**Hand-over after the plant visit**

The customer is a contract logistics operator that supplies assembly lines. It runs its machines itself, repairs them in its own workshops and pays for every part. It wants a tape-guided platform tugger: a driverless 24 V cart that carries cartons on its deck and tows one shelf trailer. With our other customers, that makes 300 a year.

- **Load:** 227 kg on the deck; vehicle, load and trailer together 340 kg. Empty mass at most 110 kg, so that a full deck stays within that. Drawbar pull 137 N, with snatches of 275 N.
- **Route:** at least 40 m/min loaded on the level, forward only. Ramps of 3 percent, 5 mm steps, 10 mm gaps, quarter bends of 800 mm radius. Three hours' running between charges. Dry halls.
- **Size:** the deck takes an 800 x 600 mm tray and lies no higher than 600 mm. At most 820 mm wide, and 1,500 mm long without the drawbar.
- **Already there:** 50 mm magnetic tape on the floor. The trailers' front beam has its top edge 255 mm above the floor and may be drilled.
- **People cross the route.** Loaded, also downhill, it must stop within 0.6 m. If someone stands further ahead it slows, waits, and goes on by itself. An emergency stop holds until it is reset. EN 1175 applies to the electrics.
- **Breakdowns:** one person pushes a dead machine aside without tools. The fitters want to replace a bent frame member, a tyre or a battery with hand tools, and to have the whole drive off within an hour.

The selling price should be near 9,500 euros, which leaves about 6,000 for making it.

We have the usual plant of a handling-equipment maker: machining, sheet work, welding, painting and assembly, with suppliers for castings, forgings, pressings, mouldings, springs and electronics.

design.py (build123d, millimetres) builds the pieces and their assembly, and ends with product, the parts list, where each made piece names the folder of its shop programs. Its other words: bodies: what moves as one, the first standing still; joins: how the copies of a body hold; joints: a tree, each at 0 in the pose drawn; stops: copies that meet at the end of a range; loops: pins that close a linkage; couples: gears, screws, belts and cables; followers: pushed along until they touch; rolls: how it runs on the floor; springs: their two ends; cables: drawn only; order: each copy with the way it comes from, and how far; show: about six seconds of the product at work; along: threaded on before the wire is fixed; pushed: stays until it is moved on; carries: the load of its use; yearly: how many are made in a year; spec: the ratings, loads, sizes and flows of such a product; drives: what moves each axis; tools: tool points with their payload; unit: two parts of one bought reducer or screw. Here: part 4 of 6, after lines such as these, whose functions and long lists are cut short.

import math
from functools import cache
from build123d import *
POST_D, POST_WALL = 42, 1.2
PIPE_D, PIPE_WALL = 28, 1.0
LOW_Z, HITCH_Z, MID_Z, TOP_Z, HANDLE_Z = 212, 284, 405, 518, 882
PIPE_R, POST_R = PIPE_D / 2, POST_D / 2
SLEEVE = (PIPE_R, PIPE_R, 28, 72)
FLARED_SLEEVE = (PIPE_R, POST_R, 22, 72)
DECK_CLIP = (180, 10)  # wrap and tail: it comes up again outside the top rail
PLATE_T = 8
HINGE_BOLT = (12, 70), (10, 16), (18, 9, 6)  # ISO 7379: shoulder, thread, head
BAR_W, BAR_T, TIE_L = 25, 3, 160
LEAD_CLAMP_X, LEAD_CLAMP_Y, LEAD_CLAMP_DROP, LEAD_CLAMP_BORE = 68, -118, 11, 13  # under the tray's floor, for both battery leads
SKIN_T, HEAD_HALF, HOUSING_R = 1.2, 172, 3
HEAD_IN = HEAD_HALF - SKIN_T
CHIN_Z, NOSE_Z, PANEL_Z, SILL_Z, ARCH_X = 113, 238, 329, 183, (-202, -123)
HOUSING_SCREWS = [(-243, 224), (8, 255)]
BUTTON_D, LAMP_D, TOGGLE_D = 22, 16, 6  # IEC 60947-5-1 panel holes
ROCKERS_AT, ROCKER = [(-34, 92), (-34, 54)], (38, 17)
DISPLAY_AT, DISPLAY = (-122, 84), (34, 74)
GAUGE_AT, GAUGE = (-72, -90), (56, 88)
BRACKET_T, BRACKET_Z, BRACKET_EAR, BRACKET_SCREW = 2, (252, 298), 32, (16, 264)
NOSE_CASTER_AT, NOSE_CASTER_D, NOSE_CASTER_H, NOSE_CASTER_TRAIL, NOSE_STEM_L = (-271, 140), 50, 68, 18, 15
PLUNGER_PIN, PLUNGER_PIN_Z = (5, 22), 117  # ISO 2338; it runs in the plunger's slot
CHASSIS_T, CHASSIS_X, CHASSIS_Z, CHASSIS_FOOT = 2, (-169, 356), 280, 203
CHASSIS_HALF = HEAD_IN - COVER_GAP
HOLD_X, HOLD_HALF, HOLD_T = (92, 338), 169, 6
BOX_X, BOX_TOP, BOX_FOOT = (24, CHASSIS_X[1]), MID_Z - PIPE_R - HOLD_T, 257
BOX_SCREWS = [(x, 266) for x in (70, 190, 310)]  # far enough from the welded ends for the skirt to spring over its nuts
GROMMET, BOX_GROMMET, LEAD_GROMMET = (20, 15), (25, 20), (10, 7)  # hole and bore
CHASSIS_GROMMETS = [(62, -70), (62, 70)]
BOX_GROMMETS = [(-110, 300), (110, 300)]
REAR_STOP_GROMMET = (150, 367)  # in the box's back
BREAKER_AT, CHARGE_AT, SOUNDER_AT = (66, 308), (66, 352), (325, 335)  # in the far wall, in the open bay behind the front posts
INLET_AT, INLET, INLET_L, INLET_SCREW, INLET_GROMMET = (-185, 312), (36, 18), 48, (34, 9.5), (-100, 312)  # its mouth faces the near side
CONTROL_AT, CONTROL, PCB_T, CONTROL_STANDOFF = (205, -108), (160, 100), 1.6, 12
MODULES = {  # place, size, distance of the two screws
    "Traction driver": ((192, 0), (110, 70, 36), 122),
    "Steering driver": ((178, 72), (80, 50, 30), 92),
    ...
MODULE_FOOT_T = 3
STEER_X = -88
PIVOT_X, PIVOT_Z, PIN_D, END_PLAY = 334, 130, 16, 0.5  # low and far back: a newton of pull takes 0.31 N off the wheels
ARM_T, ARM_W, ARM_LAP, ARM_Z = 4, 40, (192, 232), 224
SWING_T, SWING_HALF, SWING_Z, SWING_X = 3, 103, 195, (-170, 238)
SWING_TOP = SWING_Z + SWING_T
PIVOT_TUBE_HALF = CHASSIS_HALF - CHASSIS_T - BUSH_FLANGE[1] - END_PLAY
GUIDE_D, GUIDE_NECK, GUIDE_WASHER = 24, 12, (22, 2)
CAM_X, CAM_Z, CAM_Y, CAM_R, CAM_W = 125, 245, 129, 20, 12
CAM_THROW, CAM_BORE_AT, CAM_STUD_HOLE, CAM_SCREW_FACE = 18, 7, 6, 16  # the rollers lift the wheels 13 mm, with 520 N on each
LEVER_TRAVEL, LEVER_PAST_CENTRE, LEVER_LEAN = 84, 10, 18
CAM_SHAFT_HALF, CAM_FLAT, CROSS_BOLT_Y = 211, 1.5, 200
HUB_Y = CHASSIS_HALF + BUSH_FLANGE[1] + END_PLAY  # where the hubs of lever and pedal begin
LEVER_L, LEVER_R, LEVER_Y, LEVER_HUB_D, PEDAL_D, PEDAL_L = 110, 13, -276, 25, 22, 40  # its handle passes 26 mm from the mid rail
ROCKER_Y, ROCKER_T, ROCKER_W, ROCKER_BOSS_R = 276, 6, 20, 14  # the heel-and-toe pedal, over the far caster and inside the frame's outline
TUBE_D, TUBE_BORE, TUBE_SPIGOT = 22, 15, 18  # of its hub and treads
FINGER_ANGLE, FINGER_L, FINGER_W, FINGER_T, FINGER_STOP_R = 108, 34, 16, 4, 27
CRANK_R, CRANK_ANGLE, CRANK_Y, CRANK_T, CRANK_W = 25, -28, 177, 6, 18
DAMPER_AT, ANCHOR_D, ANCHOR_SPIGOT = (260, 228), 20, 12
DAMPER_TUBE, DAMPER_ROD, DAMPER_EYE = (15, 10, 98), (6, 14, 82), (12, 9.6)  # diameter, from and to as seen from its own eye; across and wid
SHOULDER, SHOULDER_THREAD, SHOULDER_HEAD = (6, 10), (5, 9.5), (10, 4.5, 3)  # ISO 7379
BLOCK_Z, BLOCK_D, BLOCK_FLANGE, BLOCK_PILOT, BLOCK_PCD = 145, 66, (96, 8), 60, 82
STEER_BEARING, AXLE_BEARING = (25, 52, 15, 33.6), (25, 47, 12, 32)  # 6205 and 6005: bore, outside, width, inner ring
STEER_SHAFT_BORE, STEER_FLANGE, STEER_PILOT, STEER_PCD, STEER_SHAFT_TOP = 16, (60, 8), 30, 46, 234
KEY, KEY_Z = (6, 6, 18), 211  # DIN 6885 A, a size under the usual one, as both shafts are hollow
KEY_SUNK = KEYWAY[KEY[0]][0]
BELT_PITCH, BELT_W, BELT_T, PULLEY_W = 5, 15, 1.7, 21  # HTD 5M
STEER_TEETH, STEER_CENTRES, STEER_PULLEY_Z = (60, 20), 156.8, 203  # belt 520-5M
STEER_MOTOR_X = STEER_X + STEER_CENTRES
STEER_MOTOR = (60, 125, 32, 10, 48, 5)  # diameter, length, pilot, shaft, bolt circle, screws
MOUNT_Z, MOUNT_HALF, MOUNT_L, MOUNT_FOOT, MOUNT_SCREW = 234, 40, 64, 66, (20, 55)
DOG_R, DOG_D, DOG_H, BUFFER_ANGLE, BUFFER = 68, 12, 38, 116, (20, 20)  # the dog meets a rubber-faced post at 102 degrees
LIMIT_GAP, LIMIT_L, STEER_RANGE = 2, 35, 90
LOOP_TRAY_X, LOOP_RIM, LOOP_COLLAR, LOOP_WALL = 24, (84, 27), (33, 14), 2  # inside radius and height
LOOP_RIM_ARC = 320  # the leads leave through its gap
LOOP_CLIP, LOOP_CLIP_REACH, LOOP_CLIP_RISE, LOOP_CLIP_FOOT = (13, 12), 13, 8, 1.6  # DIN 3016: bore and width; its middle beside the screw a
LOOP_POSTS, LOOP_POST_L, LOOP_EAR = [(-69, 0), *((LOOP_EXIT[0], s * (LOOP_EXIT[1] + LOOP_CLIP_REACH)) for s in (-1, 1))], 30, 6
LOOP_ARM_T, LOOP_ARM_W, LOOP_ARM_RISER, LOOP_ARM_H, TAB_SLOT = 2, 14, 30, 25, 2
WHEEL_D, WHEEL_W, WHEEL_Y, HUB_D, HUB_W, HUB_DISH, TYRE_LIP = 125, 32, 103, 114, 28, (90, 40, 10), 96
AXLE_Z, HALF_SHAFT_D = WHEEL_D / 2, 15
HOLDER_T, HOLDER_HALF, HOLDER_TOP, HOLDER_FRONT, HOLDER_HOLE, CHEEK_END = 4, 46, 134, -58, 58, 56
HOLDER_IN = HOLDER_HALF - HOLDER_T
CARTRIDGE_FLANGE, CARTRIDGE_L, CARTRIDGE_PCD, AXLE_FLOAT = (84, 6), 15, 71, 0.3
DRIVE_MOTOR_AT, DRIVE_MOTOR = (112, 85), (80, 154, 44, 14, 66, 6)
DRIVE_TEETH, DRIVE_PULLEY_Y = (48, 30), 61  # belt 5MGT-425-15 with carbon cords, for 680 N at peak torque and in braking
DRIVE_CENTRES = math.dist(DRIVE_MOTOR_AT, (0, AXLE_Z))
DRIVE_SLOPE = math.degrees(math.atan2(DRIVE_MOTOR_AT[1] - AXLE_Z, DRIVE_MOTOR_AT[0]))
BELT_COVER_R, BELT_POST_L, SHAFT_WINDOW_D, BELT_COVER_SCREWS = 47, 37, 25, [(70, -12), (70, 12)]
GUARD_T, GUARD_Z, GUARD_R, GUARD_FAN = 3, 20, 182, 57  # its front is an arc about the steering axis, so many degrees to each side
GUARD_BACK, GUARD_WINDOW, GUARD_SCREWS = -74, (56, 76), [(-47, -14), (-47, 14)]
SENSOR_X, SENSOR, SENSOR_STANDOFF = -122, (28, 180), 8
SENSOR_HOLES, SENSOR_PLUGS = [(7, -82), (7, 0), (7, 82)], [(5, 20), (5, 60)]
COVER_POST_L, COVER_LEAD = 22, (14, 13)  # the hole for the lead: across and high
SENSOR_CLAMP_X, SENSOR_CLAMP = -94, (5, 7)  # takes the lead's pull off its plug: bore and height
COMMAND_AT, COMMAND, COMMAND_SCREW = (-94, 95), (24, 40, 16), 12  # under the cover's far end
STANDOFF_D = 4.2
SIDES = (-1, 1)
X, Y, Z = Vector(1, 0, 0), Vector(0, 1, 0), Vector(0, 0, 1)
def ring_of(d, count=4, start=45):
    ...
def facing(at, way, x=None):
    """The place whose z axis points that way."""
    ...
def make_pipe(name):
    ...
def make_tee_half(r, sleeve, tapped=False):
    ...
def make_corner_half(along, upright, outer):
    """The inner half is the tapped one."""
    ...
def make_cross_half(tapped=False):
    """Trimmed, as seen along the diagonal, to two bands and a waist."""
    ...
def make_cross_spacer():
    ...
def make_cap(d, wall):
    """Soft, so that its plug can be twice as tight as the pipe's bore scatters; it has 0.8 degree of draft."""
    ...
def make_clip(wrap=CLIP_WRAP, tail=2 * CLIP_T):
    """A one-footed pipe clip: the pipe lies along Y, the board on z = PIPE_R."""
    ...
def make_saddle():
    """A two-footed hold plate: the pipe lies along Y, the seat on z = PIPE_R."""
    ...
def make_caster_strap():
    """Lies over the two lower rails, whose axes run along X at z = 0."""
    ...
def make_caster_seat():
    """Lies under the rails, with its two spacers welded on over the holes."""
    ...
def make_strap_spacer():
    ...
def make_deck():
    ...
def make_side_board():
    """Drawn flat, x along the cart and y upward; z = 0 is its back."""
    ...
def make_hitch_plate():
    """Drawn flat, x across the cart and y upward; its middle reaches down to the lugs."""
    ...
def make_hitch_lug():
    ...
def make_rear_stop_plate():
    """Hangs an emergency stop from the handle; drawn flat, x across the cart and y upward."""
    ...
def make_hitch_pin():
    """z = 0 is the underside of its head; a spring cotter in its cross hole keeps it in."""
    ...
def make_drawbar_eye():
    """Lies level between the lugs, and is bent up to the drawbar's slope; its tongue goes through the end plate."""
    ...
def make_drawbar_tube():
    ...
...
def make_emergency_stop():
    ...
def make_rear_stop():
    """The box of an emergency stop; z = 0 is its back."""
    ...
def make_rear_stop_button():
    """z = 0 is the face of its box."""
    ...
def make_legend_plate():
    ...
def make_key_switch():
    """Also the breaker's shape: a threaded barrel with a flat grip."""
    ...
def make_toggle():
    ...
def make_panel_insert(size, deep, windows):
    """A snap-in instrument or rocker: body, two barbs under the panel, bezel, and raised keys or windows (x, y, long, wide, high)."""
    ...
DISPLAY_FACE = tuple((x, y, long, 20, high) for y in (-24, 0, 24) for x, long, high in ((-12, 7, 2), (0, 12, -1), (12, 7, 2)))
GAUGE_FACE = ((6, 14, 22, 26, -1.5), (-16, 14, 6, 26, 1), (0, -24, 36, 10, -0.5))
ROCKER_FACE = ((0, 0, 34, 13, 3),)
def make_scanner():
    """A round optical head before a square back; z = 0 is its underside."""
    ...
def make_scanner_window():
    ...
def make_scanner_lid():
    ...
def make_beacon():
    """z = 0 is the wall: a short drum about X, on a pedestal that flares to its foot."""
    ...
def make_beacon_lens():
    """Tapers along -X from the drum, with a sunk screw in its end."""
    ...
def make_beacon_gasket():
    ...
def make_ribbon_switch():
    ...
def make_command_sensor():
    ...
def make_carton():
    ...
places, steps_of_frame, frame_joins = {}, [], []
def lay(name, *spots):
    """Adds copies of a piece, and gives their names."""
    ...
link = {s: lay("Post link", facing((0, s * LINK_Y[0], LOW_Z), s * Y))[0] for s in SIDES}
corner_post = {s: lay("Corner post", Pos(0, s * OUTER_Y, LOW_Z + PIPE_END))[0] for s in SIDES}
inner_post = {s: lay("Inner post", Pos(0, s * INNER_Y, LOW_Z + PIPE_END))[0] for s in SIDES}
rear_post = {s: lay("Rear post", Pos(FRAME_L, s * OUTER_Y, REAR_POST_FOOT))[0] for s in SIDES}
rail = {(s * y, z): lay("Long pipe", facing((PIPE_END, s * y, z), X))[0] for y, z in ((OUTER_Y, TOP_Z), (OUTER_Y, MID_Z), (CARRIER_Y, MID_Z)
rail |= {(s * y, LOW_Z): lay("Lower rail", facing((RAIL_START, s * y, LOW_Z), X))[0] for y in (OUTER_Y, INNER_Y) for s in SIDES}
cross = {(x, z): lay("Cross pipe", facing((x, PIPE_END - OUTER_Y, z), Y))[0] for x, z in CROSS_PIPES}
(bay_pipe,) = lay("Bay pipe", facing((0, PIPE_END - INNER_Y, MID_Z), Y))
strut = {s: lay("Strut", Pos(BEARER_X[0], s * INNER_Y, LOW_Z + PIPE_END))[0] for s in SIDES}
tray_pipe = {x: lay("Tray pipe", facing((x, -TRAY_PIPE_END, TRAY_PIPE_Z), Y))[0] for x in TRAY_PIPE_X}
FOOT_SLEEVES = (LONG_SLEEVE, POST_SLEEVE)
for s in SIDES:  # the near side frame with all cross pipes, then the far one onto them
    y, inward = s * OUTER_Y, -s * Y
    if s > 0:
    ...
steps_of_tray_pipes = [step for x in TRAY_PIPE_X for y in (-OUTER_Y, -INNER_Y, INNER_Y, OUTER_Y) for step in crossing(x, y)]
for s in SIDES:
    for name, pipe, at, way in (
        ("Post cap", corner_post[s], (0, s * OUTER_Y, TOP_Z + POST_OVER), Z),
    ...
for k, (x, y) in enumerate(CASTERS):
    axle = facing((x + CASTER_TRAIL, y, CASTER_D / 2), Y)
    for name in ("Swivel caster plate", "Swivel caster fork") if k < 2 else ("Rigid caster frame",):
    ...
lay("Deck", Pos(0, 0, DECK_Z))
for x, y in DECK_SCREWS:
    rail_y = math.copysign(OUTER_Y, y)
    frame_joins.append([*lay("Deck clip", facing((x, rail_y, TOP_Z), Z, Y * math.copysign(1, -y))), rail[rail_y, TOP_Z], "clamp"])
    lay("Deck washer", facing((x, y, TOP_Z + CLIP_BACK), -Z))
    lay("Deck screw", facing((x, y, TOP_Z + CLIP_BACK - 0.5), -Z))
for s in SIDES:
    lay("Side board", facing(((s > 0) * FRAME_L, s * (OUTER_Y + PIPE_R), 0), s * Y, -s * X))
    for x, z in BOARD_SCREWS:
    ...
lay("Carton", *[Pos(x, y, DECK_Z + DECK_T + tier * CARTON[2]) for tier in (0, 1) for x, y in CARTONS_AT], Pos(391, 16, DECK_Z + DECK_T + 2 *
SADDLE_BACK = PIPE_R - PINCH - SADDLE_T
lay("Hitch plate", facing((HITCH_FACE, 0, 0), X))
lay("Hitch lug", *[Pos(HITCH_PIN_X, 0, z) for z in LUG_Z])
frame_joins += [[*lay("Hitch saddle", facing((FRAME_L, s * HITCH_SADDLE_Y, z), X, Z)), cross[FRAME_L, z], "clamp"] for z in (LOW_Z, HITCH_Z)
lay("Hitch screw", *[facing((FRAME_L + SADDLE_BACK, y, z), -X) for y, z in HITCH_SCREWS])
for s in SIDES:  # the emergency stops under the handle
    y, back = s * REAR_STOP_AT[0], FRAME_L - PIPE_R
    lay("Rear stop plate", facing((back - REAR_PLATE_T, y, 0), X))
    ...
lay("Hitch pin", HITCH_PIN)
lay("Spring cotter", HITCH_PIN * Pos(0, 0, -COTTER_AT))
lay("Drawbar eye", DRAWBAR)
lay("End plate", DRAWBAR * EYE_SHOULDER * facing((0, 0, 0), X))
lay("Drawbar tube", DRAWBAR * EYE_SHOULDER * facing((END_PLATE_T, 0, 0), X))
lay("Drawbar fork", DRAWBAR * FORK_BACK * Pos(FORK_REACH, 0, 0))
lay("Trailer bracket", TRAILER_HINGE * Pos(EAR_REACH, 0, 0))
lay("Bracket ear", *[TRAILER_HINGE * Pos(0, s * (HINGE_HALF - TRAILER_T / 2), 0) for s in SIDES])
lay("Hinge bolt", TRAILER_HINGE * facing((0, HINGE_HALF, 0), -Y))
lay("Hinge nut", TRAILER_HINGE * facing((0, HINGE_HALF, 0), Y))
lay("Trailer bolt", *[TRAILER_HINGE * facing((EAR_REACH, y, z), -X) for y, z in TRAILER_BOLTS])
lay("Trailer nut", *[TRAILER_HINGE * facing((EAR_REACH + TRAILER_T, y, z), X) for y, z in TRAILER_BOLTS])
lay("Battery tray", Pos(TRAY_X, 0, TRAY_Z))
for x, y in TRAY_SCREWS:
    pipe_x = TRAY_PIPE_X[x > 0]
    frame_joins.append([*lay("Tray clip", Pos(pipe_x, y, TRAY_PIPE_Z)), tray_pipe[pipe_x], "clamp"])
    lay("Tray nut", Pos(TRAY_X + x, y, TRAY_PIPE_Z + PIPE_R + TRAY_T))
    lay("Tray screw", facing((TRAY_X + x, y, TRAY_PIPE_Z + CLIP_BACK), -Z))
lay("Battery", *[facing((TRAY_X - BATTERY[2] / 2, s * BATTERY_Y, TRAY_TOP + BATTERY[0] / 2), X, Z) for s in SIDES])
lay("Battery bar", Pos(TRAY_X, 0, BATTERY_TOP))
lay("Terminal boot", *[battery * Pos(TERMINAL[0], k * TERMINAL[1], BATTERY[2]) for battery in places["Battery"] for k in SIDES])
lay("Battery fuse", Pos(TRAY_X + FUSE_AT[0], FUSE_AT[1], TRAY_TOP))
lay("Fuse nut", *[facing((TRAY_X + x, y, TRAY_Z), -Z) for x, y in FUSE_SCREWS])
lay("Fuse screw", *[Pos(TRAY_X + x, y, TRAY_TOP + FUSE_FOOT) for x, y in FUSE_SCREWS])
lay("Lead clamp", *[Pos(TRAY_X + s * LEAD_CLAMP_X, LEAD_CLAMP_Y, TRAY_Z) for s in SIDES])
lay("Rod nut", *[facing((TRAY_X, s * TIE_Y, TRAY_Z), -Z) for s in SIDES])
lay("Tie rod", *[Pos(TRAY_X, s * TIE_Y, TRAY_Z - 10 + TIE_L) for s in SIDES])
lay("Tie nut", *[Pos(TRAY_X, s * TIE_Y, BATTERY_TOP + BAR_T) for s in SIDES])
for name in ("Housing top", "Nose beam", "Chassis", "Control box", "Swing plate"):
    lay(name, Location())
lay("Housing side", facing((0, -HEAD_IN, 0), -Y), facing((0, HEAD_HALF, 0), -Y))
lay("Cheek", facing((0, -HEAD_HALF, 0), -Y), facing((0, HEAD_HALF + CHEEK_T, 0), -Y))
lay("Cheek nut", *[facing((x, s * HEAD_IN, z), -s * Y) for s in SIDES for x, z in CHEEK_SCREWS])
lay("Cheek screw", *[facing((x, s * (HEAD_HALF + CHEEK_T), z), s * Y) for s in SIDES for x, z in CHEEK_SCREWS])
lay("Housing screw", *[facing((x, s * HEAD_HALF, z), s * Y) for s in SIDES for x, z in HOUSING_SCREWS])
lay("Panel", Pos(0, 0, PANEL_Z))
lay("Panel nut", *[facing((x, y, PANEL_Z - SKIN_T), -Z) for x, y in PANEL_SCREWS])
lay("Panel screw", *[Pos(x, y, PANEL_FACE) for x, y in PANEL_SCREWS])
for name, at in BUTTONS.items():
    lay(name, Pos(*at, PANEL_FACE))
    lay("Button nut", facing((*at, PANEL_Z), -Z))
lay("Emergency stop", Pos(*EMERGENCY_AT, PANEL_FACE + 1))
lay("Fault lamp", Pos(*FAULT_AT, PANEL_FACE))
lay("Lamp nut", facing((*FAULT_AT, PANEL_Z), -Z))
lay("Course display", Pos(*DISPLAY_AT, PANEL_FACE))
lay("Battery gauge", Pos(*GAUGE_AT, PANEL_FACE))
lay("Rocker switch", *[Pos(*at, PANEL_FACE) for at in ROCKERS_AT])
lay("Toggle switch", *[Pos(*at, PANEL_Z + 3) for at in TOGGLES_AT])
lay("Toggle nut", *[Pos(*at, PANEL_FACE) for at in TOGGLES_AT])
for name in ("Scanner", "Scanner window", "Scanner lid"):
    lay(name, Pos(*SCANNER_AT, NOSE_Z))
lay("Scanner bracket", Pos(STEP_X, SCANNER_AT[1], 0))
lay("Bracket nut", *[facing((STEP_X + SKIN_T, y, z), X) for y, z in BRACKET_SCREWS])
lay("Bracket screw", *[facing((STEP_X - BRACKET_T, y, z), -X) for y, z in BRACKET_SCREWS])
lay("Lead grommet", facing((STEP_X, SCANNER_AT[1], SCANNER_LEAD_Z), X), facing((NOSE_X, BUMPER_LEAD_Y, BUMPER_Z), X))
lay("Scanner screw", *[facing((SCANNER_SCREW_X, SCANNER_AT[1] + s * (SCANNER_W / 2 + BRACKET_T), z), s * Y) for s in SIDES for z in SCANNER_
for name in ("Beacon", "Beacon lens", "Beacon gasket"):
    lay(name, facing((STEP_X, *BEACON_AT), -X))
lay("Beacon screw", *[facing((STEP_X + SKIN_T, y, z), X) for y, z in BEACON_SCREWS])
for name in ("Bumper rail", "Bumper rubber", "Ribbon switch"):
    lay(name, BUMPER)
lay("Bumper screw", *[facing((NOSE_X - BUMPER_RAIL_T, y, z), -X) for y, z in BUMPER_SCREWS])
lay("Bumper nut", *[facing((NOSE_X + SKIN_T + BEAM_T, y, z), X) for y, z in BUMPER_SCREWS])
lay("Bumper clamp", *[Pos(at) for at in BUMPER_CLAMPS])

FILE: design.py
for x, y in NOSE_POSTS:
    for name in ("Nose post", "Nose plunger", "Nose caster stem", "Nose caster fork"):
        lay(name, Pos(x, y, 0))
    lay("Nose spring", Pos(x, y, NOSE_SPRING_Z))
    lay("Plunger pin", facing((x - PLUNGER_PIN[1] / 2, y, PLUNGER_PIN_Z), X))
    lay("Nose wheel", facing((x + NOSE_CASTER_TRAIL, y, NOSE_CASTER_D / 2), Y))
    lay("Post screw", Pos(x, y, NOSE_Z))

# Control box
CHASSIS_IN, CONTROL_Z = CHASSIS_HALF - CHASSIS_T, CHASSIS_Z - CHASSIS_T + CONTROL_STANDOFF
lay("Chassis end", facing((CHASSIS_X[1] - CHASSIS_T, 0, 0), X))
lay("Box front", facing((BOX_X[0], 0, 0), X))
lay("Box back", facing((BOX_X[1] - SKIN_T, 0, 0), X))
lay("Box nut", *[facing((x, s * CHASSIS_HALF, z), s * Y) for s in SIDES for x, z in BOX_SCREWS])
lay("Box screw", *[facing((x, s * HEAD_HALF, z), s * Y) for s in SIDES for x, z in BOX_SCREWS])
lay("Housing nut", *[facing((x, s * CHASSIS_HALF, z), s * Y) for s in SIDES for x, z in HOUSING_SCREWS])
lay("Box lid", Pos(0, 0, BOX_TOP))
lay("Lid nut", *[facing((x, y, BOX_TOP - SKIN_T), -Z) for x, y in LID_SCREWS])
lay("Lid screw", *[Pos(x, y, BOX_TOP + SKIN_T) for x, y in LID_SCREWS])
lay("Hold bar", *[Pos(x, 0, BOX_TOP) for x in HOLD_X])
frame_joins += [[*lay("Hold plate", facing((x, y, MID_Z), -Z, Y)), rail[y, MID_Z], "clamp"] for x, y in HOLDS_AT]
lay("Hold screw", *[Pos(x, y, MID_Z - SADDLE_BACK) for x, y in HOLD_SCREWS])
lay("Chassis grommet", *[Pos(x, y, CHASSIS_Z) for x, y in CHASSIS_GROMMETS])
lay("Box grommet", *[facing((BOX_X[0], y, z), -X) for y, z in BOX_GROMMETS], *[facing((BOX_X[1], *at), X) for at in (INLET_GROMMET, REAR_STOP_GROMMET)])
lay("Control board", Pos(*CONTROL_AT, CONTROL_Z))
lay("Control standoff", *[Pos(x, y, CHASSIS_Z - CHASSIS_T) for x, y in CONTROL_SCREWS])
lay("Control screw", *[Pos(x, y, CONTROL_Z + PCB_T) for x, y in CONTROL_SCREWS])
for name, (at, _, _) in MODULES.items():
    lay(name, Pos(*at, CHASSIS_Z))
lay("Module nut", *[facing((x, y, CHASSIS_Z - CHASSIS_T), -Z) for x, y in MODULE_SCREWS])
lay("Module screw", *[Pos(x, y, CHASSIS_Z + MODULE_FOOT_T) for x, y in MODULE_SCREWS])
for name, (x, z) in (("Main breaker", BREAKER_AT), ("Charge socket", CHARGE_AT), ("Sounder", SOUNDER_AT)):
    lay(name, facing((x, HEAD_HALF, z), Y))
    lay("Wall nut", facing((x, HEAD_IN, z), -Y))
INLET_X = BOX_X[1] + INLET[1] / 2
for name in ("Battery inlet", "Battery plug"):
    lay(name, facing((INLET_X, *INLET_AT), -Y, Z))
lay("Inlet nut", *[facing((BOX_X[1] - SKIN_T, y, z), -X) for y, z in INLET_SCREWS])
lay("Inlet screw", *[facing((BOX_X[1] + INLET[1], y, z), X) for y, z in INLET_SCREWS])

# Suspension and lift
PIVOT = facing((PIVOT_X, 0, PIVOT_Z), Y)
lay("Pivot arm", facing((0, -SWING_HALF, 0), -Y), facing((0, SWING_HALF + ARM_T, 0), -Y))
lay("Pivot tube", PIVOT)
lay("Pivot pin", PIVOT)
lay("Pivot bush", *[facing((PIVOT_X, s * PIVOT_TUBE_HALF, PIVOT_Z), s * Y) for s in SIDES])
lay("Pivot clip", *[facing((PIVOT_X, s * (CHASSIS_HALF + END_PLAY + 0.05), PIVOT_Z), s * Y, Z) for s in SIDES])
for x, y in SPRINGS_AT:
    lay("Guide pin", Pos(x, y, 0))
    lay("Wheel spring", Pos(x, y, SWING_TOP))
    lay("Guide top screw", Pos(x, y, CHASSIS_Z))
    lay("Guide washer", facing((x, y, GUIDE_STOPS[0]), -Z))
    lay("Guide foot screw", facing((x, y, GUIDE_STOPS[0] - GUIDE_WASHER[1]), -Z))
CAM_FRAME = facing((CAM_X, 0, CAM_Z), Y) * Rot(0, 0, 180 + LEVER_PAST_CENTRE - LEVER_TRAVEL)  # y: the cams' throw, which ends LEVER_PAST_CENTRE beyond upright
lay("Cam shaft", CAM_FRAME)
for s in SIDES:
    lay("Cam", CAM_FRAME * Pos(0, CAM_BORE_AT, s * CAM_Y))
    lay("Cam screw", CAM_FRAME * facing((PIN_D / 2 - CAM_FLAT + 10, 0, s * CAM_Y), X))
    for name in ("Roller stud", "Cam roller"):
        lay(name, CAM_FRAME * facing((0, CAM_THROW, s * (CAM_Y - CAM_W / 2)), -s * Z))
    lay("Roller nut", CAM_FRAME * facing((0, CAM_THROW, s * (CAM_Y + CAM_W / 2)), s * Z))
    for name in ("Cam boss", "Cam bush"):
        lay(name, facing((CAM_X, s * CHASSIS_HALF, CAM_Z), s * Y))
for s, hub, d in ((-1, "Lever hub", LEVER_HUB_D), (1, "Rocker hub", TUBE_D)):
    lay(hub, CAM_FRAME * facing((0, 0, s * HUB_Y), s * Z))
    lay("Lever bolt", CAM_FRAME * facing((-d / 2, 0, s * CROSS_BOLT_Y), -X))
    lay("Lever nut", CAM_FRAME * facing((d / 2, 0, s * CROSS_BOLT_Y), X))
ROCKER_PLACE = facing((CAM_X, ROCKER_Y, CAM_Z), Y)
lay("Pedal rocker", ROCKER_PLACE)
lay("Pedal tread", *[ROCKER_PLACE * Pos(x, y, ROCKER_T) for x, y in TREADS_AT])
DAMPER_Y = EYE_SEAT_Y + SHOULDER[1] / 2
ANCHOR_PIN, CRANK_PIN, LIFTED_PIN = (Vector(x, DAMPER_Y, z) for x, z in (DAMPER_AT, about_cam(CRANK_R, CRANK_ANGLE), about_cam(CRANK_R, CRANK_ANGLE + LEVER_TRAVEL)))
DAMPER_WAY = (CRANK_PIN - ANCHOR_PIN).normalized()
DAMPER_STROKE = (CRANK_PIN - ANCHOR_PIN).length - (LIFTED_PIN - ANCHOR_PIN).length
lay("Damper crank", facing((CAM_X, CRANK_Y, CAM_Z), Y) * Rot(0, 0, CRANK_ANGLE - 90))
lay("Damper anchor", facing((ANCHOR_PIN.X, CHASSIS_HALF, ANCHOR_PIN.Z), Y))
lay("Damper tube", facing(ANCHOR_PIN, DAMPER_WAY, Y))
lay("Damper rod", facing(CRANK_PIN, -DAMPER_WAY, Y))
lay("Damper screw", *[facing((pin.X, EYE_SEAT_Y, pin.Z), Y) for pin in (ANCHOR_PIN, CRANK_PIN)])
LEVER = facing((CAM_X, LEVER_Y, CAM_Z), -Y) * Rot(0, 0, 90 + LEVER_LEAN)
lay("Lever arm", LEVER)
lay("Pedal", LEVER * Pos(LEVER_L, 0, PLATE_T))
lay("Stop finger", facing((CAM_X, -HUB_Y, CAM_Z), -Y) * Rot(0, 0, 90 - FINGER_ANGLE))
lay("Stop nut", *[facing((x, -CHASSIS_IN, z), Y) for x, z in LEVER_STOPS])
lay("Stop screw", *[facing((x, -CHASSIS_HALF, z), -Y) for x, z in LEVER_STOPS])

# Steering
STEER = Pos(STEER_X, 0, 0)
STEER_DRIVE = facing((STEER_MOTOR_X, 0, MOUNT_Z), -Z)
for name in ("Steering block", "Steering shaft", "Wheel holder", "Sensor guard"):
    lay(name, STEER)
lay("Block screw", *[Pos(x, y, SWING_TOP) for x, y in BLOCK_SCREWS])
for name in ("Steering bearing inner", "Steering bearing outer"):
    lay(name, *[STEER * Pos(0, 0, z) for z in (BLOCK_Z, SWING_TOP - STEER_BEARING[2])])
lay("Bearing spacer", STEER * Pos(0, 0, BLOCK_Z + STEER_BEARING[2]))
lay("Shaft screw", *[STEER * facing((x, y, HOLDER_TOP - HOLDER_T), -Z) for x, y in ring_of(STEER_PCD)])
lay("Steering key", STEER * facing((STEER_BEARING[0] / 2 - KEY_SUNK, 0, KEY_Z), X))
lay("Steering pulley", STEER * Pos(0, 0, STEER_PULLEY_Z))
LOOP_ARM_Z, LOOP_FLOOR = STEER_PULLEY_Z + PULLEY_W, SWING_TOP + LOOP_POST_L + LOOP_WALL
LOOP_ARM_TOP = LOOP_ARM_Z + LOOP_ARM_H
lay("Loop arm", STEER * Pos(0, 0, LOOP_ARM_Z))
lay("Steering nut", STEER * Pos(0, 0, LOOP_ARM_Z + LOOP_ARM_T))
lay("Loop post", *[Pos(x, y, SWING_TOP) for x, y in LOOP_POSTS_AT])
lay("Loop tray", STEER * Pos(0, 0, LOOP_FLOOR - LOOP_WALL))
lay("Loop collar", STEER * Pos(0, 0, LOOP_FLOOR))
lay("Loop rim", STEER * Pos(LOOP_TRAY_X, 0, LOOP_FLOOR) * Rot(0, 0, 90))

lay("Loop clip", STEER * Pos(LOOP_STUD_R, 0, LOOP_ARM_TOP), Pos(*LOOP_POSTS_AT[2], LOOP_FLOOR) * Rot(0, 0, -90))
lay("Loop screw", *[Pos(x, y, LOOP_FLOOR + LOOP_CLIP_FOOT * (y > 0)) for x, y in LOOP_POSTS_AT])
lay("Loop stud", STEER * Pos(LOOP_STUD_R, 0, LOOP_ARM_TOP - LOOP_ARM_T))
lay("Loop nut", STEER * Pos(LOOP_STUD_R, 0, LOOP_ARM_TOP + LOOP_CLIP_FOOT))
lay("Steering belt", STEER * Pos(0, 0, STEER_PULLEY_Z + PULLEY_W / 2))
lay("Motor mount", Pos(STEER_MOTOR_X, 0, 0))
lay("Mount nut", *[Pos(x, y, SWING_TOP + SWING_T) for x, y in MOUNT_SCREWS])
lay("Mount screw", *[facing((x, y, SWING_Z), -Z) for x, y in MOUNT_SCREWS])
lay("Steering motor", STEER_DRIVE)
lay("Steering motor shaft", STEER_DRIVE)
lay("Steering motor screw", *[STEER_DRIVE * Pos(x, y, SWING_T) for x, y in ring_of(STEER_MOTOR[4])])
lay("Steering pinion", Pos(STEER_MOTOR_X, 0, STEER_PULLEY_Z))
lay("Steering pinion screw", facing((STEER_MOTOR_X - STEER_MOTOR[3] / 2 - 6, 0, STEER_PULLEY_Z + PULLEY_W / 2), -X))
lay("Stop dog", STEER * Pos(DOG_R, 0, HOLDER_TOP))
lay("Dog screw", STEER * facing((DOG_R, 0, HOLDER_TOP - HOLDER_T), -Z))
lay("Stop post", *[facing((x, y, SWING_Z), -Z) for x, y in BUFFERS_AT])
lay("Buffer", *[facing((x, y, SWING_Z - DOG_H + BUFFER[1]), -Z) for x, y in BUFFERS_AT])
lay("Buffer screw", *[Pos(x, y, SWING_TOP) for x, y in BUFFERS_AT])
lay("Cable bush", STEER * Pos(0, 0, STEER_SHAFT_TOP), STEER * facing((0, 0, HOLDER_TOP - HOLDER_T + 0.5), -Z))
LIMIT_TIP = HOLDER_TOP + DOG_H + LIMIT_GAP
lay("Limit sensor", *[Pos(x, y, LIMIT_TIP) for x, y in LIMITS_AT])
lay("Limit nut", *[facing((x, y, z), way, Y) for x, y in LIMITS_AT for z, way in ((SWING_TOP, Z), (SWING_Z, -Z))])

# Steered axle
AXLE = facing((STEER_X, 0, AXLE_Z), Y)
DRIVE = facing((STEER_X + DRIVE_MOTOR_AT[0], HOLDER_IN, DRIVE_MOTOR_AT[1]), Y)
lay("Holder cheek", facing((STEER_X, -HOLDER_IN, 0), -Y))
lay("Differential", AXLE)
for s in SIDES:
    side = facing((STEER_X, 0, AXLE_Z), s * Y)
    lay("Half shaft", side)
    for name in ("Bearing cartridge", "Axle bearing inner", "Axle bearing outer"):
        lay(name, side * Pos(0, 0, HOLDER_IN))
    lay("Cartridge screw", *[side * Pos(x, y, HOLDER_HALF + CARTRIDGE_FLANGE[1]) for x, y in ring_of(CARTRIDGE_PCD)])
    lay("Wheel hub", side * Pos(0, 0, WHEEL_Y))
    lay("Tyre", side * Pos(0, 0, WHEEL_Y))
    lay("Wheel washer", side * Pos(0, 0, HUB_SEAT[1]))
    lay("Wheel screw", side * Pos(0, 0, HUB_SEAT[1] + 2))
lay("Axle key", AXLE * facing((AXLE_BEARING[0] / 2 - KEY_SUNK, 0, DRIVE_PULLEY_Y + PULLEY_W / 2), X))
lay("Axle pulley", AXLE * Pos(0, 0, DRIVE_PULLEY_Y))
lay("Axle pulley screw", AXLE * facing((-AXLE_BEARING[0] / 2 - 10, 0, DRIVE_PULLEY_Y + PULLEY_W / 2), -X))
lay("Drive belt", AXLE * Pos(0, 0, DRIVE_PULLEY_Y + PULLEY_W / 2) * Rot(0, 0, -DRIVE_SLOPE))
lay("Drive motor", DRIVE)
lay("Drive motor shaft", DRIVE * Rot(0, 0, 180))
lay("Drive motor screw", *[DRIVE * Pos(x, y, HOLDER_T) for x, y in ring_of(DRIVE_MOTOR[4])])
lay("Drive pinion", DRIVE * Pos(0, 0, DRIVE_PULLEY_Y - HOLDER_IN) * Rot(0, 0, 180))
lay("Drive pinion screw", DRIVE * facing((DRIVE_MOTOR[3] / 2 + 10, 0, DRIVE_PULLEY_Y - HOLDER_IN + PULLEY_W / 2), X))
lay("Belt cover", STEER * BELT_COVER)
lay("Belt cover post", *[STEER * BELT_COVER * Pos(x, y, 0) for x, y in BELT_COVER_SCREWS])
lay("Belt cover screw", *[STEER * BELT_COVER * Pos(x, y, BELT_COVER_H) for x, y in BELT_COVER_SCREWS])
SHELF_Z = GUARD_Z + GUARD_T
lay("Guard screw", *[STEER * Pos(x, y, HOLDER_TOP + GUARD_T) for x, y in GUARD_SCREWS])
lay("Sensor standoff", *[STEER * Pos(x, y, GUARD_Z) for x, y in SENSOR_SCREWS])
lay("Sensor board", STEER * Pos(SENSOR_X, 0, GUARD_Z + SENSOR_STANDOFF))
lay("Cover post", *[STEER * Pos(x, y, GUARD_Z + SENSOR_STANDOFF + PCB_T) for x, y in SENSOR_SCREWS])
lay("Sensor cover", STEER * Pos(0, 0, SHELF_Z))
lay("Sensor screw", *[STEER * Pos(x, y, SHELF_Z + COVER_H) for x, y in SENSOR_SCREWS])
lay("Sensor clamp", STEER * facing((SENSOR_CLAMP_X, SENSOR_PLUGS[0][1], SHELF_Z), -Z))
lay("Command sensor", STEER * Pos(*COMMAND_AT, SHELF_Z))
lay("Command screw", *[STEER * facing((x, y, GUARD_Z), -Z) for x, y in COMMAND_SCREWS])

if __name__ == "__main__":
    assembly = Compound(children=[
        *[at * make_pipe("Corner post") for at in places["Corner post"]],  # Corner post
        *[at * make_pipe("Inner post") for at in places["Inner post"]],  # Inner post
        *[at * make_pipe("Rear post") for at in places["Rear post"]],  # Rear post
        *[at * make_pipe("Post link") for at in places["Post link"]],  # Post link
        *[at * make_pipe("Long pipe") for at in places["Long pipe"]],  # Long pipe
        *[at * make_pipe("Lower rail") for at in places["Lower rail"]],  # Lower rail
        *[at * make_pipe("Cross pipe") for at in places["Cross pipe"]],  # Cross pipe
        *[at * make_pipe("Bay pipe") for at in places["Bay pipe"]],  # Bay pipe
        *[at * make_pipe("Strut") for at in places["Strut"]],  # Strut
        *[at * make_pipe("Tray pipe") for at in places["Tray pipe"]],  # Tray pipe
        *[at * make_tee_half(POST_R, SLEEVE) for at in places["Post tee"]],  # Post tee
        *[at * make_tee_half(POST_R, SLEEVE, True) for at in places["Tapped post tee"]],  # Tapped post tee
        *[at * make_tee_half(PIPE_R, SLEEVE) for at in places["Pipe tee"]],  # Pipe tee
        *[at * make_tee_half(PIPE_R, SLEEVE, True) for at in places["Tapped pipe tee"]],  # Tapped pipe tee
        *[at * make_tee_half(PIPE_R, FLARED_SLEEVE) for at in places["Flared tee"]],  # Flared tee
        *[at * make_tee_half(PIPE_R, FLARED_SLEEVE, True) for at in places["Tapped flared tee"]],  # Tapped flared tee
        *[at * make_corner_half(SLEEVE, SLEEVE, True) for at in places["Corner outer"]],  # Corner outer
        *[at * make_corner_half(SLEEVE, SLEEVE, False) for at in places["Corner inner"]],  # Corner inner
        *[at * make_corner_half(*FOOT_SLEEVES, True) for at in places["Foot corner outer"]],  # Foot corner outer
        *[at * make_corner_half(*FOOT_SLEEVES, False) for at in places["Foot corner inner"]],  # Foot corner inner
        *[at * make_cross_half() for at in places["Cross half"]],  # Cross half
        *[at * make_cross_half(True) for at in places["Tapped cross half"]],  # Tapped cross half
        *[at * make_cross_spacer() for at in places["Cross spacer"]],  # Cross spacer
        *[at * make_screw("ISO7380", 6, 35) for at in places["Tee bolt"]],  # Tee bolt
        *[at * make_screw("ISO7380", 6, 25) for at in places["Cross bolt"]],  # Cross bolt
        *[at * make_screw("ISO7380", 6, 35) for at in places["Corner bolt"]],  # Corner bolt
        *[at * make_screw("ISO7380", 6, 50) for at in places["Foot bolt"]],  # Foot bolt
        *[at * make_cap(POST_D, POST_WALL) for at in places["Post cap"]],  # Post cap
        *[at * make_cap(PIPE_D, PIPE_WALL) for at in places["Pipe cap"]],  # Pipe cap
        *[at * make_caster_strap() for at in places["Caster strap"]],  # Caster strap
        *[at * make_strap_spacer() for at in places["Strap spacer"]],  # Strap spacer
        *[at * make_caster_seat() for at in places["Caster seat"]],  # Caster seat
        *[at * make_screw("ISO7380", 8, 50) for at in places["Caster bolt"]],  # Caster bolt
        *[at * make_nut(8) for at in places["Caster nut"]],  # Caster nut
        *[at * make_caster_plate() for at in places["Swivel caster plate"]],  # Swivel caster plate
        *[at * make_caster_fork() for at in places["Swivel caster fork"]],  # Swivel caster fork
        *[at * make_caster_centre() for at in places["Swivel caster centre"]],  # Swivel caster centre
        *[at * make_caster_tyre() for at in places["Swivel caster tyre"]],  # Swivel caster tyre
        *[at * make_rigid_caster_frame() for at in places["Rigid caster frame"]],  # Rigid caster frame
        *[at * make_caster_centre() for at in places["Rigid caster centre"]],  # Rigid caster centre
        *[at * make_caster_tyre() for at in places["Rigid caster tyre"]],  # Rigid caster tyre
        *[at * make_deck() for at in places["Deck"]],  # Deck
        *[at * make_clip(*DECK_CLIP) for at in places["Deck clip"]],  # Deck clip
        *[at * make_ring(3.2, 7, 0.5) for at in places["Deck washer"]],  # Deck washer
        *[at * make_screw("TAPPING", 2.9, 13) for at in places["Deck screw"]],  # Deck screw
        *[at * make_side_board() for at in places["Side board"]],  # Side board
        *[at * make_clip() for at in places["Board clip"]],  # Board clip
        *[at * make_screw("ISO7380", 4, 16) for at in places["Board screw"]],  # Board screw
        *[at * make_nyloc(4, 5) for at in places["Board nut"]],  # Board nut
        *[at * make_carton() for at in places["Carton"]],  # Carton
        *[at * make_hitch_plate() for at in places["Hitch plate"]],  # Hitch plate
        *[at * make_hitch_lug() for at in places["Hitch lug"]],  # Hitch lug
        *[at * make_saddle() for at in places["Hitch saddle"]],  # Hitch saddle
        *[at * make_screw("ISO4762", 6, 10) for at in places["Hitch screw"]],  # Hitch screw
        *[at * make_rear_stop_plate() for at in places["Rear stop plate"]],  # Rear stop plate
        *[at * make_saddle() for at in places["Rear stop saddle"]],  # Rear stop saddle
        *[at * make_screw("ISO4762", 6, 8) for at in places["Rear stop screw"]],  # Rear stop screw
        *[at * make_rear_stop() for at in places["Rear stop"]],  # Rear stop
        *[at * make_rear_stop_button() for at in places["Rear stop button"]],  # Rear stop button
        *[at * make_screw("ISO7380", 4, 12) for at in places["Rear box screw"]],  # Rear box screw
        *[at * make_hitch_pin() for at in places["Hitch pin"]],  # Hitch pin
        *[at * make_spring_cotter() for at in places["Spring cotter"]],  # Spring cotter
        *[at * make_drawbar_eye() for at in places["Drawbar eye"]],  # Drawbar eye
        *[at * make_end_plate() for at in places["End plate"]],  # End plate
        *[at * make_drawbar_tube() for at in places["Drawbar tube"]],  # Drawbar tube
        *[at * make_drawbar_fork() for at in places["Drawbar fork"]],  # Drawbar fork
        *[at * make_trailer_bracket() for at in places["Trailer bracket"]],  # Trailer bracket
        *[at * make_bracket_ear() for at in places["Bracket ear"]],  # Bracket ear
        *[at * make_shoulder_screw(*HINGE_BOLT) for at in places["Hinge bolt"]],  # Hinge bolt
        *[at * make_nyloc(10, 11.4) for at in places["Hinge nut"]],  # Hinge nut
        *[at * make_screw("ISO7380", 8, 20) for at in places["Trailer bolt"]],  # Trailer bolt
        *[at * make_nut(8) for at in places["Trailer nut"]],  # Trailer nut
        *[at * make_battery_tray() for at in places["Battery tray"]],  # Battery tray
        *[at * make_clip() for at in places["Tray clip"]],  # Tray clip
        *[at * make_screw("ISO7380", 4, 8) for at in places["Tray screw"]],  # Tray screw
        *[at * make_clinch_nut(4) for at in places["Tray nut"]],  # Tray nut
        *[at * make_battery() for at in places["Battery"]],  # Battery
        *[at * make_battery_bar() for at in places["Battery bar"]],  # Battery bar
        *[at * make_rod(6, TIE_L) for at in places["Tie rod"]],  # Tie rod
        *[at * make_clinch_nut(6) for at in places["Rod nut"]],  # Rod nut
        *[at * make_wing_nut() for at in places["Tie nut"]],  # Tie nut
        *[at * make_terminal_boot() for at in places["Terminal boot"]],  # Terminal boot
        *[at * make_fuse_holder() for at in places["Battery fuse"]],  # Battery fuse
        *[at * make_screw("ISO7380", 4, 10) for at in places["Fuse screw"]],  # Fuse screw
        *[at * make_clinch_nut(4) for at in places["Fuse nut"]],  # Fuse nut
        *[at * make_lead_clamp(LEAD_CLAMP_BORE, LEAD_CLAMP_DROP) for at in places["Lead clamp"]],  # Lead clamp
        *[at * make_housing_side() for at in places["Housing side"]],  # Housing side
        *[at * make_housing_top() for at in places["Housing top"]],  # Housing top
        *[at * make_cheek() for at in places["Cheek"]],  # Cheek
        *[at * make_clinch_nut(4) for at in places["Cheek nut"]],  # Cheek nut
        *[at * make_screw("ISO7380", 4, 8) for at in places["Cheek screw"]],  # Cheek screw
        *[at * make_rivet_nut(4) for at in places["Housing nut"]],  # Housing nut
        *[at * make_screw("ISO7380", 4, 12) for at in places["Housing screw"]],  # Housing screw
        *[at * make_panel() for at in places["Panel"]],  # Panel
        *[at * make_clinch_nut(4) for at in places["Panel nut"]],  # Panel nut
        *[at * make_screw("ISO7380", 4, 6) for at in places["Panel screw"]],  # Panel screw
        *[at * make_button() for at in places["Start button"]],  # Start button
        *[at * make_button() for at in places["Stop button"]],  # Stop button
        *[at * make_button() for at in places["Ready lamp"]],  # Ready lamp
        *[at * make_button() for at in places["Reset button"]],  # Reset button
        *[at * make_key_switch() for at in places["Key switch"]],  # Key switch
        *[at * make_legend_plate() for at in places["Legend plate"]],  # Legend plate
        *[at * make_emergency_stop() for at in places["Emergency stop"]],  # Emergency stop
        *[at * make_nut(22, 25, 4) for at in places["Button nut"]],  # Button nut
        *[at * make_button(LAMP_D, 26) for at in places["Fault lamp"]],  # Fault lamp
        *[at * make_nut(16, 19, 4) for at in places["Lamp nut"]],  # Lamp nut
        *[at * make_panel_insert(DISPLAY, 22, DISPLAY_FACE) for at in places["Course display"]],  # Course display
        *[at * make_panel_insert(GAUGE, 20, GAUGE_FACE) for at in places["Battery gauge"]],  # Battery gauge
        *[at * make_panel_insert(ROCKER, 20, ROCKER_FACE) for at in places["Rocker switch"]],  # Rocker switch
        *[at * make_toggle() for at in places["Toggle switch"]],  # Toggle switch
        *[at * make_nut(6, 8, 2) for at in places["Toggle nut"]],  # Toggle nut
        *[at * make_scanner() for at in places["Scanner"]],  # Scanner
        *[at * make_scanner_window() for at in places["Scanner window"]],  # Scanner window
        *[at * make_scanner_lid() for at in places["Scanner lid"]],  # Scanner lid
        *[at * make_scanner_bracket() for at in places["Scanner bracket"]],  # Scanner bracket
        *[at * make_clinch_nut(4) for at in places["Bracket nut"]],  # Bracket nut
        *[at * make_screw("ISO7380", 4, 8) for at in places["Bracket screw"]],  # Bracket screw
        *[at * make_screw("ISO7380", 4, 8) for at in places["Scanner screw"]],  # Scanner screw
        *[at * make_beacon() for at in places["Beacon"]],  # Beacon
        *[at * make_beacon_lens() for at in places["Beacon lens"]],  # Beacon lens
        *[at * make_beacon_gasket() for at in places["Beacon gasket"]],  # Beacon gasket
        *[at * make_screw("ISO7380", 4, 10) for at in places["Beacon screw"]],  # Beacon screw
        *[at * make_bumper_rail() for at in places["Bumper rail"]],  # Bumper rail
        *[at * make_bumper_rubber() for at in places["Bumper rubber"]],  # Bumper rubber
        *[at * make_ribbon_switch() for at in places["Ribbon switch"]],  # Ribbon switch
        *[at * make_screw("ISO7380", 4, 10) for at in places["Bumper screw"]],  # Bumper screw
        *[at * make_clinch_nut(4) for at in places["Bumper nut"]],  # Bumper nut
        *[at * make_lead_clamp(*SENSOR_CLAMP) for at in places["Bumper clamp"]],  # Bumper clamp
        *[at * make_nose_beam() for at in places["Nose beam"]],  # Nose beam
        *[at * make_nose_post() for at in places["Nose post"]],  # Nose post
        *[at * make_nose_plunger() for at in places["Nose plunger"]],  # Nose plunger
        *[at * make_nose_spring() for at in places["Nose spring"]],  # Nose spring
        *[at * make_dowel(*PLUNGER_PIN) for at in places["Plunger pin"]],  # Plunger pin
        *[at * make_nose_caster_stem() for at in places["Nose caster stem"]],  # Nose caster stem
        *[at * make_nose_caster_fork() for at in places["Nose caster fork"]],  # Nose caster fork
        *[at * make_nose_wheel() for at in places["Nose wheel"]],  # Nose wheel
        *[at * make_screw("CAP", 8, 16) for at in places["Post screw"]],  # Post screw
        *[at * make_chassis() for at in places["Chassis"]],  # Chassis
        *[at * make_chassis_end() for at in places["Chassis end"]],  # Chassis end
        *[at * make_cam_boss() for at in places["Cam boss"]],  # Cam boss
        *[at * make_control_box() for at in places["Control box"]],  # Control box
        *[at * make_box_front() for at in places["Box front"]],  # Box front
        *[at * make_box_back() for at in places["Box back"]],  # Box back
        *[at * make_rivet_nut(5) for at in places["Box nut"]],  # Box nut
        *[at * make_screw("ISO7380", 5, 12) for at in places["Box screw"]],  # Box screw
        *[at * make_box_lid() for at in places["Box lid"]],  # Box lid
        *[at * make_clinch_nut(4) for at in places["Lid nut"]],  # Lid nut
        *[at * make_screw("ISO7380", 4, 6) for at in places["Lid screw"]],  # Lid screw
        *[at * make_hold_bar() for at in places["Hold bar"]],  # Hold bar
        *[at * make_saddle() for at in places["Hold plate"]],  # Hold plate
        *[at * make_screw("ISO4762", 6, 10) for at in places["Hold screw"]],  # Hold screw
        *[at * make_grommet(GROMMET, CHASSIS_T) for at in places["Chassis grommet"]],  # Chassis grommet
        *[at * make_grommet(BOX_GROMMET, SKIN_T) for at in places["Box grommet"]],  # Box grommet
        *[at * make_grommet(LEAD_GROMMET, BRACKET_T) for at in places["Lead grommet"]],  # Lead grommet

        *[at * make_control_board() for at in places["Control board"]],  # Control board
        *[at * make_ring(3, STANDOFF_D, CONTROL_STANDOFF) for at in places["Control standoff"]],  # Control standoff
        *[at * make_screw("ISO7045", 3, 8) for at in places["Control screw"]],  # Control screw
        *[at * make_module("Traction driver") for at in places["Traction driver"]],  # Traction driver
        *[at * make_module("Steering driver") for at in places["Steering driver"]],  # Steering driver
        *[at * make_module("Contactor") for at in places["Contactor"]],  # Contactor
        *[at * make_module("Second contactor") for at in places["Second contactor"]],  # Second contactor
        *[at * make_module("Precharge resistor") for at in places["Precharge resistor"]],  # Precharge resistor
        *[at * make_module("Safety relay") for at in places["Safety relay"]],  # Safety relay
        *[at * make_module("Edge relay") for at in places["Edge relay"]],  # Edge relay
        *[at * make_clinch_nut(4) for at in places["Module nut"]],  # Module nut
        *[at * make_screw("ISO7380", 4, 8) for at in places["Module screw"]],  # Module screw
        *[at * make_key_switch() for at in places["Main breaker"]],  # Main breaker
        *[at * make_charge_socket() for at in places["Charge socket"]],  # Charge socket
        *[at * make_button() for at in places["Sounder"]],  # Sounder
        *[at * make_nut(22, 25, 4) for at in places["Wall nut"]],  # Wall nut
        *[at * make_inlet() for at in places["Battery inlet"]],  # Battery inlet
        *[at * make_plug() for at in places["Battery plug"]],  # Battery plug
        *[at * make_clinch_nut(4) for at in places["Inlet nut"]],  # Inlet nut
        *[at * make_screw("ISO7380", 4, 25) for at in places["Inlet screw"]],  # Inlet screw
        *[at * make_swing_plate() for at in places["Swing plate"]],  # Swing plate
        *[at * make_pivot_arm() for at in places["Pivot arm"]],  # Pivot arm
        *[at * make_pivot_tube() for at in places["Pivot tube"]],  # Pivot tube
        *[at * make_pivot_pin() for at in places["Pivot pin"]],  # Pivot pin
        *[at * make_bush() for at in places["Pivot bush"]],  # Pivot bush
        *[at * make_bush() for at in places["Cam bush"]],  # Cam bush
        *[at * make_retaining_clip() for at in places["Pivot clip"]],  # Pivot clip
        *[at * make_guide_pin() for at in places["Guide pin"]],  # Guide pin
        *[at * make_wheel_spring() for at in places["Wheel spring"]],  # Wheel spring
        *[at * make_screw("ISO7380", 6, 12) for at in places["Guide top screw"]],  # Guide top screw
        *[at * make_ring(6.6, *GUIDE_WASHER) for at in places["Guide washer"]],  # Guide washer
        *[at * make_screw("ISO7380", 6, 12) for at in places["Guide foot screw"]],  # Guide foot screw
        *[at * make_cam_shaft() for at in places["Cam shaft"]],  # Cam shaft
        *[at * make_cam() for at in places["Cam"]],  # Cam
        *[at * make_set_screw(6, 10) for at in places["Cam screw"]],  # Cam screw
        *[at * make_roller_stud() for at in places["Roller stud"]],  # Roller stud
        *[at * make_cam_roller() for at in places["Cam roller"]],  # Cam roller
        *[at * make_nut(6, 10, 3.2) for at in places["Roller nut"]],  # Roller nut
        *[at * make_lever_hub() for at in places["Lever hub"]],  # Lever hub
        *[at * make_lever_arm() for at in places["Lever arm"]],  # Lever arm
        *[at * make_pedal() for at in places["Pedal"]],  # Pedal
        *[at * make_stop_finger() for at in places["Stop finger"]],  # Stop finger
        *[at * make_rocker_hub() for at in places["Rocker hub"]],  # Rocker hub
        *[at * make_pedal_rocker() for at in places["Pedal rocker"]],  # Pedal rocker
        *[at * make_tread() for at in places["Pedal tread"]],  # Pedal tread
        *[at * make_damper_crank() for at in places["Damper crank"]],  # Damper crank
        *[at * make_damper_anchor() for at in places["Damper anchor"]],  # Damper anchor
        *[at * make_damper_end(DAMPER_TUBE, DAMPER_ROD[0] + 0.1) for at in places["Damper tube"]],  # Damper tube
        *[at * make_damper_end(DAMPER_ROD) for at in places["Damper rod"]],  # Damper rod
        *[at * make_shoulder_screw(SHOULDER, SHOULDER_THREAD, SHOULDER_HEAD) for at in places["Damper screw"]],  # Damper screw
        *[at * make_screw("ISO4762", 6, 35) for at in places["Lever bolt"]],  # Lever bolt
        *[at * make_nyloc(6, 7) for at in places["Lever nut"]],  # Lever nut
        *[at * make_clinch_nut(6) for at in places["Stop nut"]],  # Stop nut
        *[at * make_screw("ISO4762", 6, 8) for at in places["Stop screw"]],  # Stop screw
        *[at * make_steering_block() for at in places["Steering block"]],  # Steering block
        *[at * make_steering_shaft() for at in places["Steering shaft"]],  # Steering shaft
        *[at * make_wheel_holder() for at in places["Wheel holder"]],  # Wheel holder
        *[at * make_holder_cheek() for at in places["Holder cheek"]],  # Holder cheek
        *[at * make_sensor_guard() for at in places["Sensor guard"]],  # Sensor guard
        *[at * make_screw("ISO7380", 6, 12) for at in places["Block screw"]],  # Block screw
        *[at * make_inner_ring(STEER_BEARING) for at in places["Steering bearing inner"]],  # Steering bearing inner
        *[at * make_outer_ring(STEER_BEARING) for at in places["Steering bearing outer"]],  # Steering bearing outer
        *[at * make_bearing_spacer() for at in places["Bearing spacer"]],  # Bearing spacer
        *[at * make_screw("ISO4762", 6, 12) for at in places["Shaft screw"]],  # Shaft screw
        *[at * make_key() for at in places["Steering key"]],  # Steering key
        *[at * make_key() for at in places["Axle key"]],  # Axle key
        *[at * make_pulley(STEER_TEETH[0], STEER_BEARING[0], KEY[0], STEER_PULLEY_Z - SWING_TOP) for at in places["Steering pulley"]],  # Steering pulley
        *[at * make_lock_nut() for at in places["Steering nut"]],  # Steering nut
        *[at * make_loop_tray() for at in places["Loop tray"]],  # Loop tray
        *[at * make_loop_wall(*LOOP_COLLAR) for at in places["Loop collar"]],  # Loop collar
        *[at * make_loop_wall(*LOOP_RIM, LOOP_RIM_ARC) for at in places["Loop rim"]],  # Loop rim
        *[at * make_hex_post(4, LOOP_POST_L) for at in places["Loop post"]],  # Loop post
        *[at * make_screw("ISO7380", 4, 10) for at in places["Loop screw"]],  # Loop screw
        *[at * make_loop_arm() for at in places["Loop arm"]],  # Loop arm
        *[at * make_ring(0, 4, 10) for at in places["Loop stud"]],  # Loop stud
        *[at * make_loop_clip() for at in places["Loop clip"]],  # Loop clip
        *[at * make_nyloc(4, 5) for at in places["Loop nut"]],  # Loop nut
        *[at * make_belt(STEER_TEETH, STEER_CENTRES) for at in places["Steering belt"]],  # Steering belt
        *[at * make_motor_mount() for at in places["Motor mount"]],  # Motor mount
        *[at * make_clinch_nut(5) for at in places["Mount nut"]],  # Mount nut
        *[at * make_screw("ISO4762", 5, 10) for at in places["Mount screw"]],  # Mount screw
        *[at * make_gearmotor(STEER_MOTOR) for at in places["Steering motor"]],  # Steering motor
        *[at * make_motor_shaft(STEER_MOTOR[3], MOUNT_Z - STEER_PULLEY_Z, 3) for at in places["Steering motor shaft"]],  # Steering motor shaft
        *[at * make_screw("ISO4762", 5, 12) for at in places["Steering motor screw"]],  # Steering motor screw
        *[at * make_pulley(STEER_TEETH[1], STEER_MOTOR[3], 3) for at in places["Steering pinion"]],  # Steering pinion
        *[at * make_set_screw(5, 6) for at in places["Steering pinion screw"]],  # Steering pinion screw
        *[at * make_stop_dog() for at in places["Stop dog"]],  # Stop dog
        *[at * make_screw("ISO4762", 6, 16) for at in places["Dog screw"]],  # Dog screw
        *[at * make_stop_dog() for at in places["Stop post"]],  # Stop post
        *[at * make_ring(DOG_D - 1, *BUFFER) for at in places["Buffer"]],  # Buffer
        *[at * make_screw("ISO4762", 6, 16) for at in places["Buffer screw"]],  # Buffer screw
        *[at * make_cable_bush() for at in places["Cable bush"]],  # Cable bush
        *[at * make_ring(0, 12, LIMIT_L) for at in places["Limit sensor"]],  # Limit sensor
        *[at * make_nut(12, 17, 4) for at in places["Limit nut"]],  # Limit nut
        *[at * make_differential_case() for at in places["Differential"]],  # Differential
        *[at * make_half_shaft() for at in places["Half shaft"]],  # Half shaft
        *[at * make_bearing_cartridge() for at in places["Bearing cartridge"]],  # Bearing cartridge
        *[at * make_inner_ring(AXLE_BEARING) for at in places["Axle bearing inner"]],  # Axle bearing inner
        *[at * make_outer_ring(AXLE_BEARING) for at in places["Axle bearing outer"]],  # Axle bearing outer
        *[at * make_screw("ISO4762", 4, 10) for at in places["Cartridge screw"]],  # Cartridge screw
        *[at * make_wheel_hub() for at in places["Wheel hub"]],  # Wheel hub
        *[at * make_tyre() for at in places["Tyre"]],  # Tyre
        *[at * make_ring(6.6, 22, 2) for at in places["Wheel washer"]],  # Wheel washer
        *[at * make_screw("ISO4762", 6, 16) for at in places["Wheel screw"]],  # Wheel screw
        *[at * make_pulley(DRIVE_TEETH[0], AXLE_BEARING[0], KEY[0]) for at in places["Axle pulley"]],  # Axle pulley
        *[at * make_set_screw(5, 10) for at in places["Axle pulley screw"]],  # Axle pulley screw
        *[at * make_belt(DRIVE_TEETH, DRIVE_CENTRES) for at in places["Drive belt"]],  # Drive belt
        *[at * make_gearmotor(DRIVE_MOTOR) for at in places["Drive motor"]],  # Drive motor
        *[at * make_motor_shaft(DRIVE_MOTOR[3], DRIVE_PULLEY_Y + PULLEY_W - HOLDER_IN, 5) for at in places["Drive motor shaft"]],  # Drive motor shaft
        *[at * make_screw("ISO4762", 6, 16) for at in places["Drive motor screw"]],  # Drive motor screw
        *[at * make_pulley(DRIVE_TEETH[1], DRIVE_MOTOR[3], 5) for at in places["Drive pinion"]],  # Drive pinion
        *[at * make_set_screw(5, 10) for at in places["Drive pinion screw"]],  # Drive pinion screw
        *[at * make_belt_cover() for at in places["Belt cover"]],  # Belt cover
        *[at * make_hex_post(4, BELT_POST_L) for at in places["Belt cover post"]],  # Belt cover post
        *[at * make_screw("ISO7380", 4, 8) for at in places["Belt cover screw"]],  # Belt cover screw
        *[at * make_screw("ISO4762", 4, 8) for at in places["Guard screw"]],  # Guard screw
        *[at * make_ring(3, STANDOFF_D, SENSOR_STANDOFF) for at in places["Sensor standoff"]],  # Sensor standoff
        *[at * make_sensor_board() for at in places["Sensor board"]],  # Sensor board
        *[at * make_sensor_cover() for at in places["Sensor cover"]],  # Sensor cover
        *[at * make_hex_post(3, COVER_POST_L) for at in places["Cover post"]],  # Cover post
        *[at * make_screw("ISO7045", 3, 8) for at in places["Sensor screw"]],  # Sensor screw
        *[at * make_lead_clamp(*SENSOR_CLAMP) for at in places["Sensor clamp"]],  # Sensor clamp
        *[at * make_command_sensor() for at in places["Command sensor"]],  # Command sensor
        *[at * make_screw("ISO7380", 4, 8) for at in places["Command screw"]],  # Command screw
    ])


# ================================================================ the product
YELLOW, BLACK, WHITE, CREAM, DARK = "#f2cc0c paint", "#141418 paint", "#efe9e2 paint", "#e4dfca paint", "#24262a paint"
GOLD = "#b8a04c paint"
SWIVEL, RIGID = "swivel plate caster 150 mm, rubber tread, 135 kg", "direction-locked plate caster 150 mm, rubber tread, 135 kg, with foot brake"
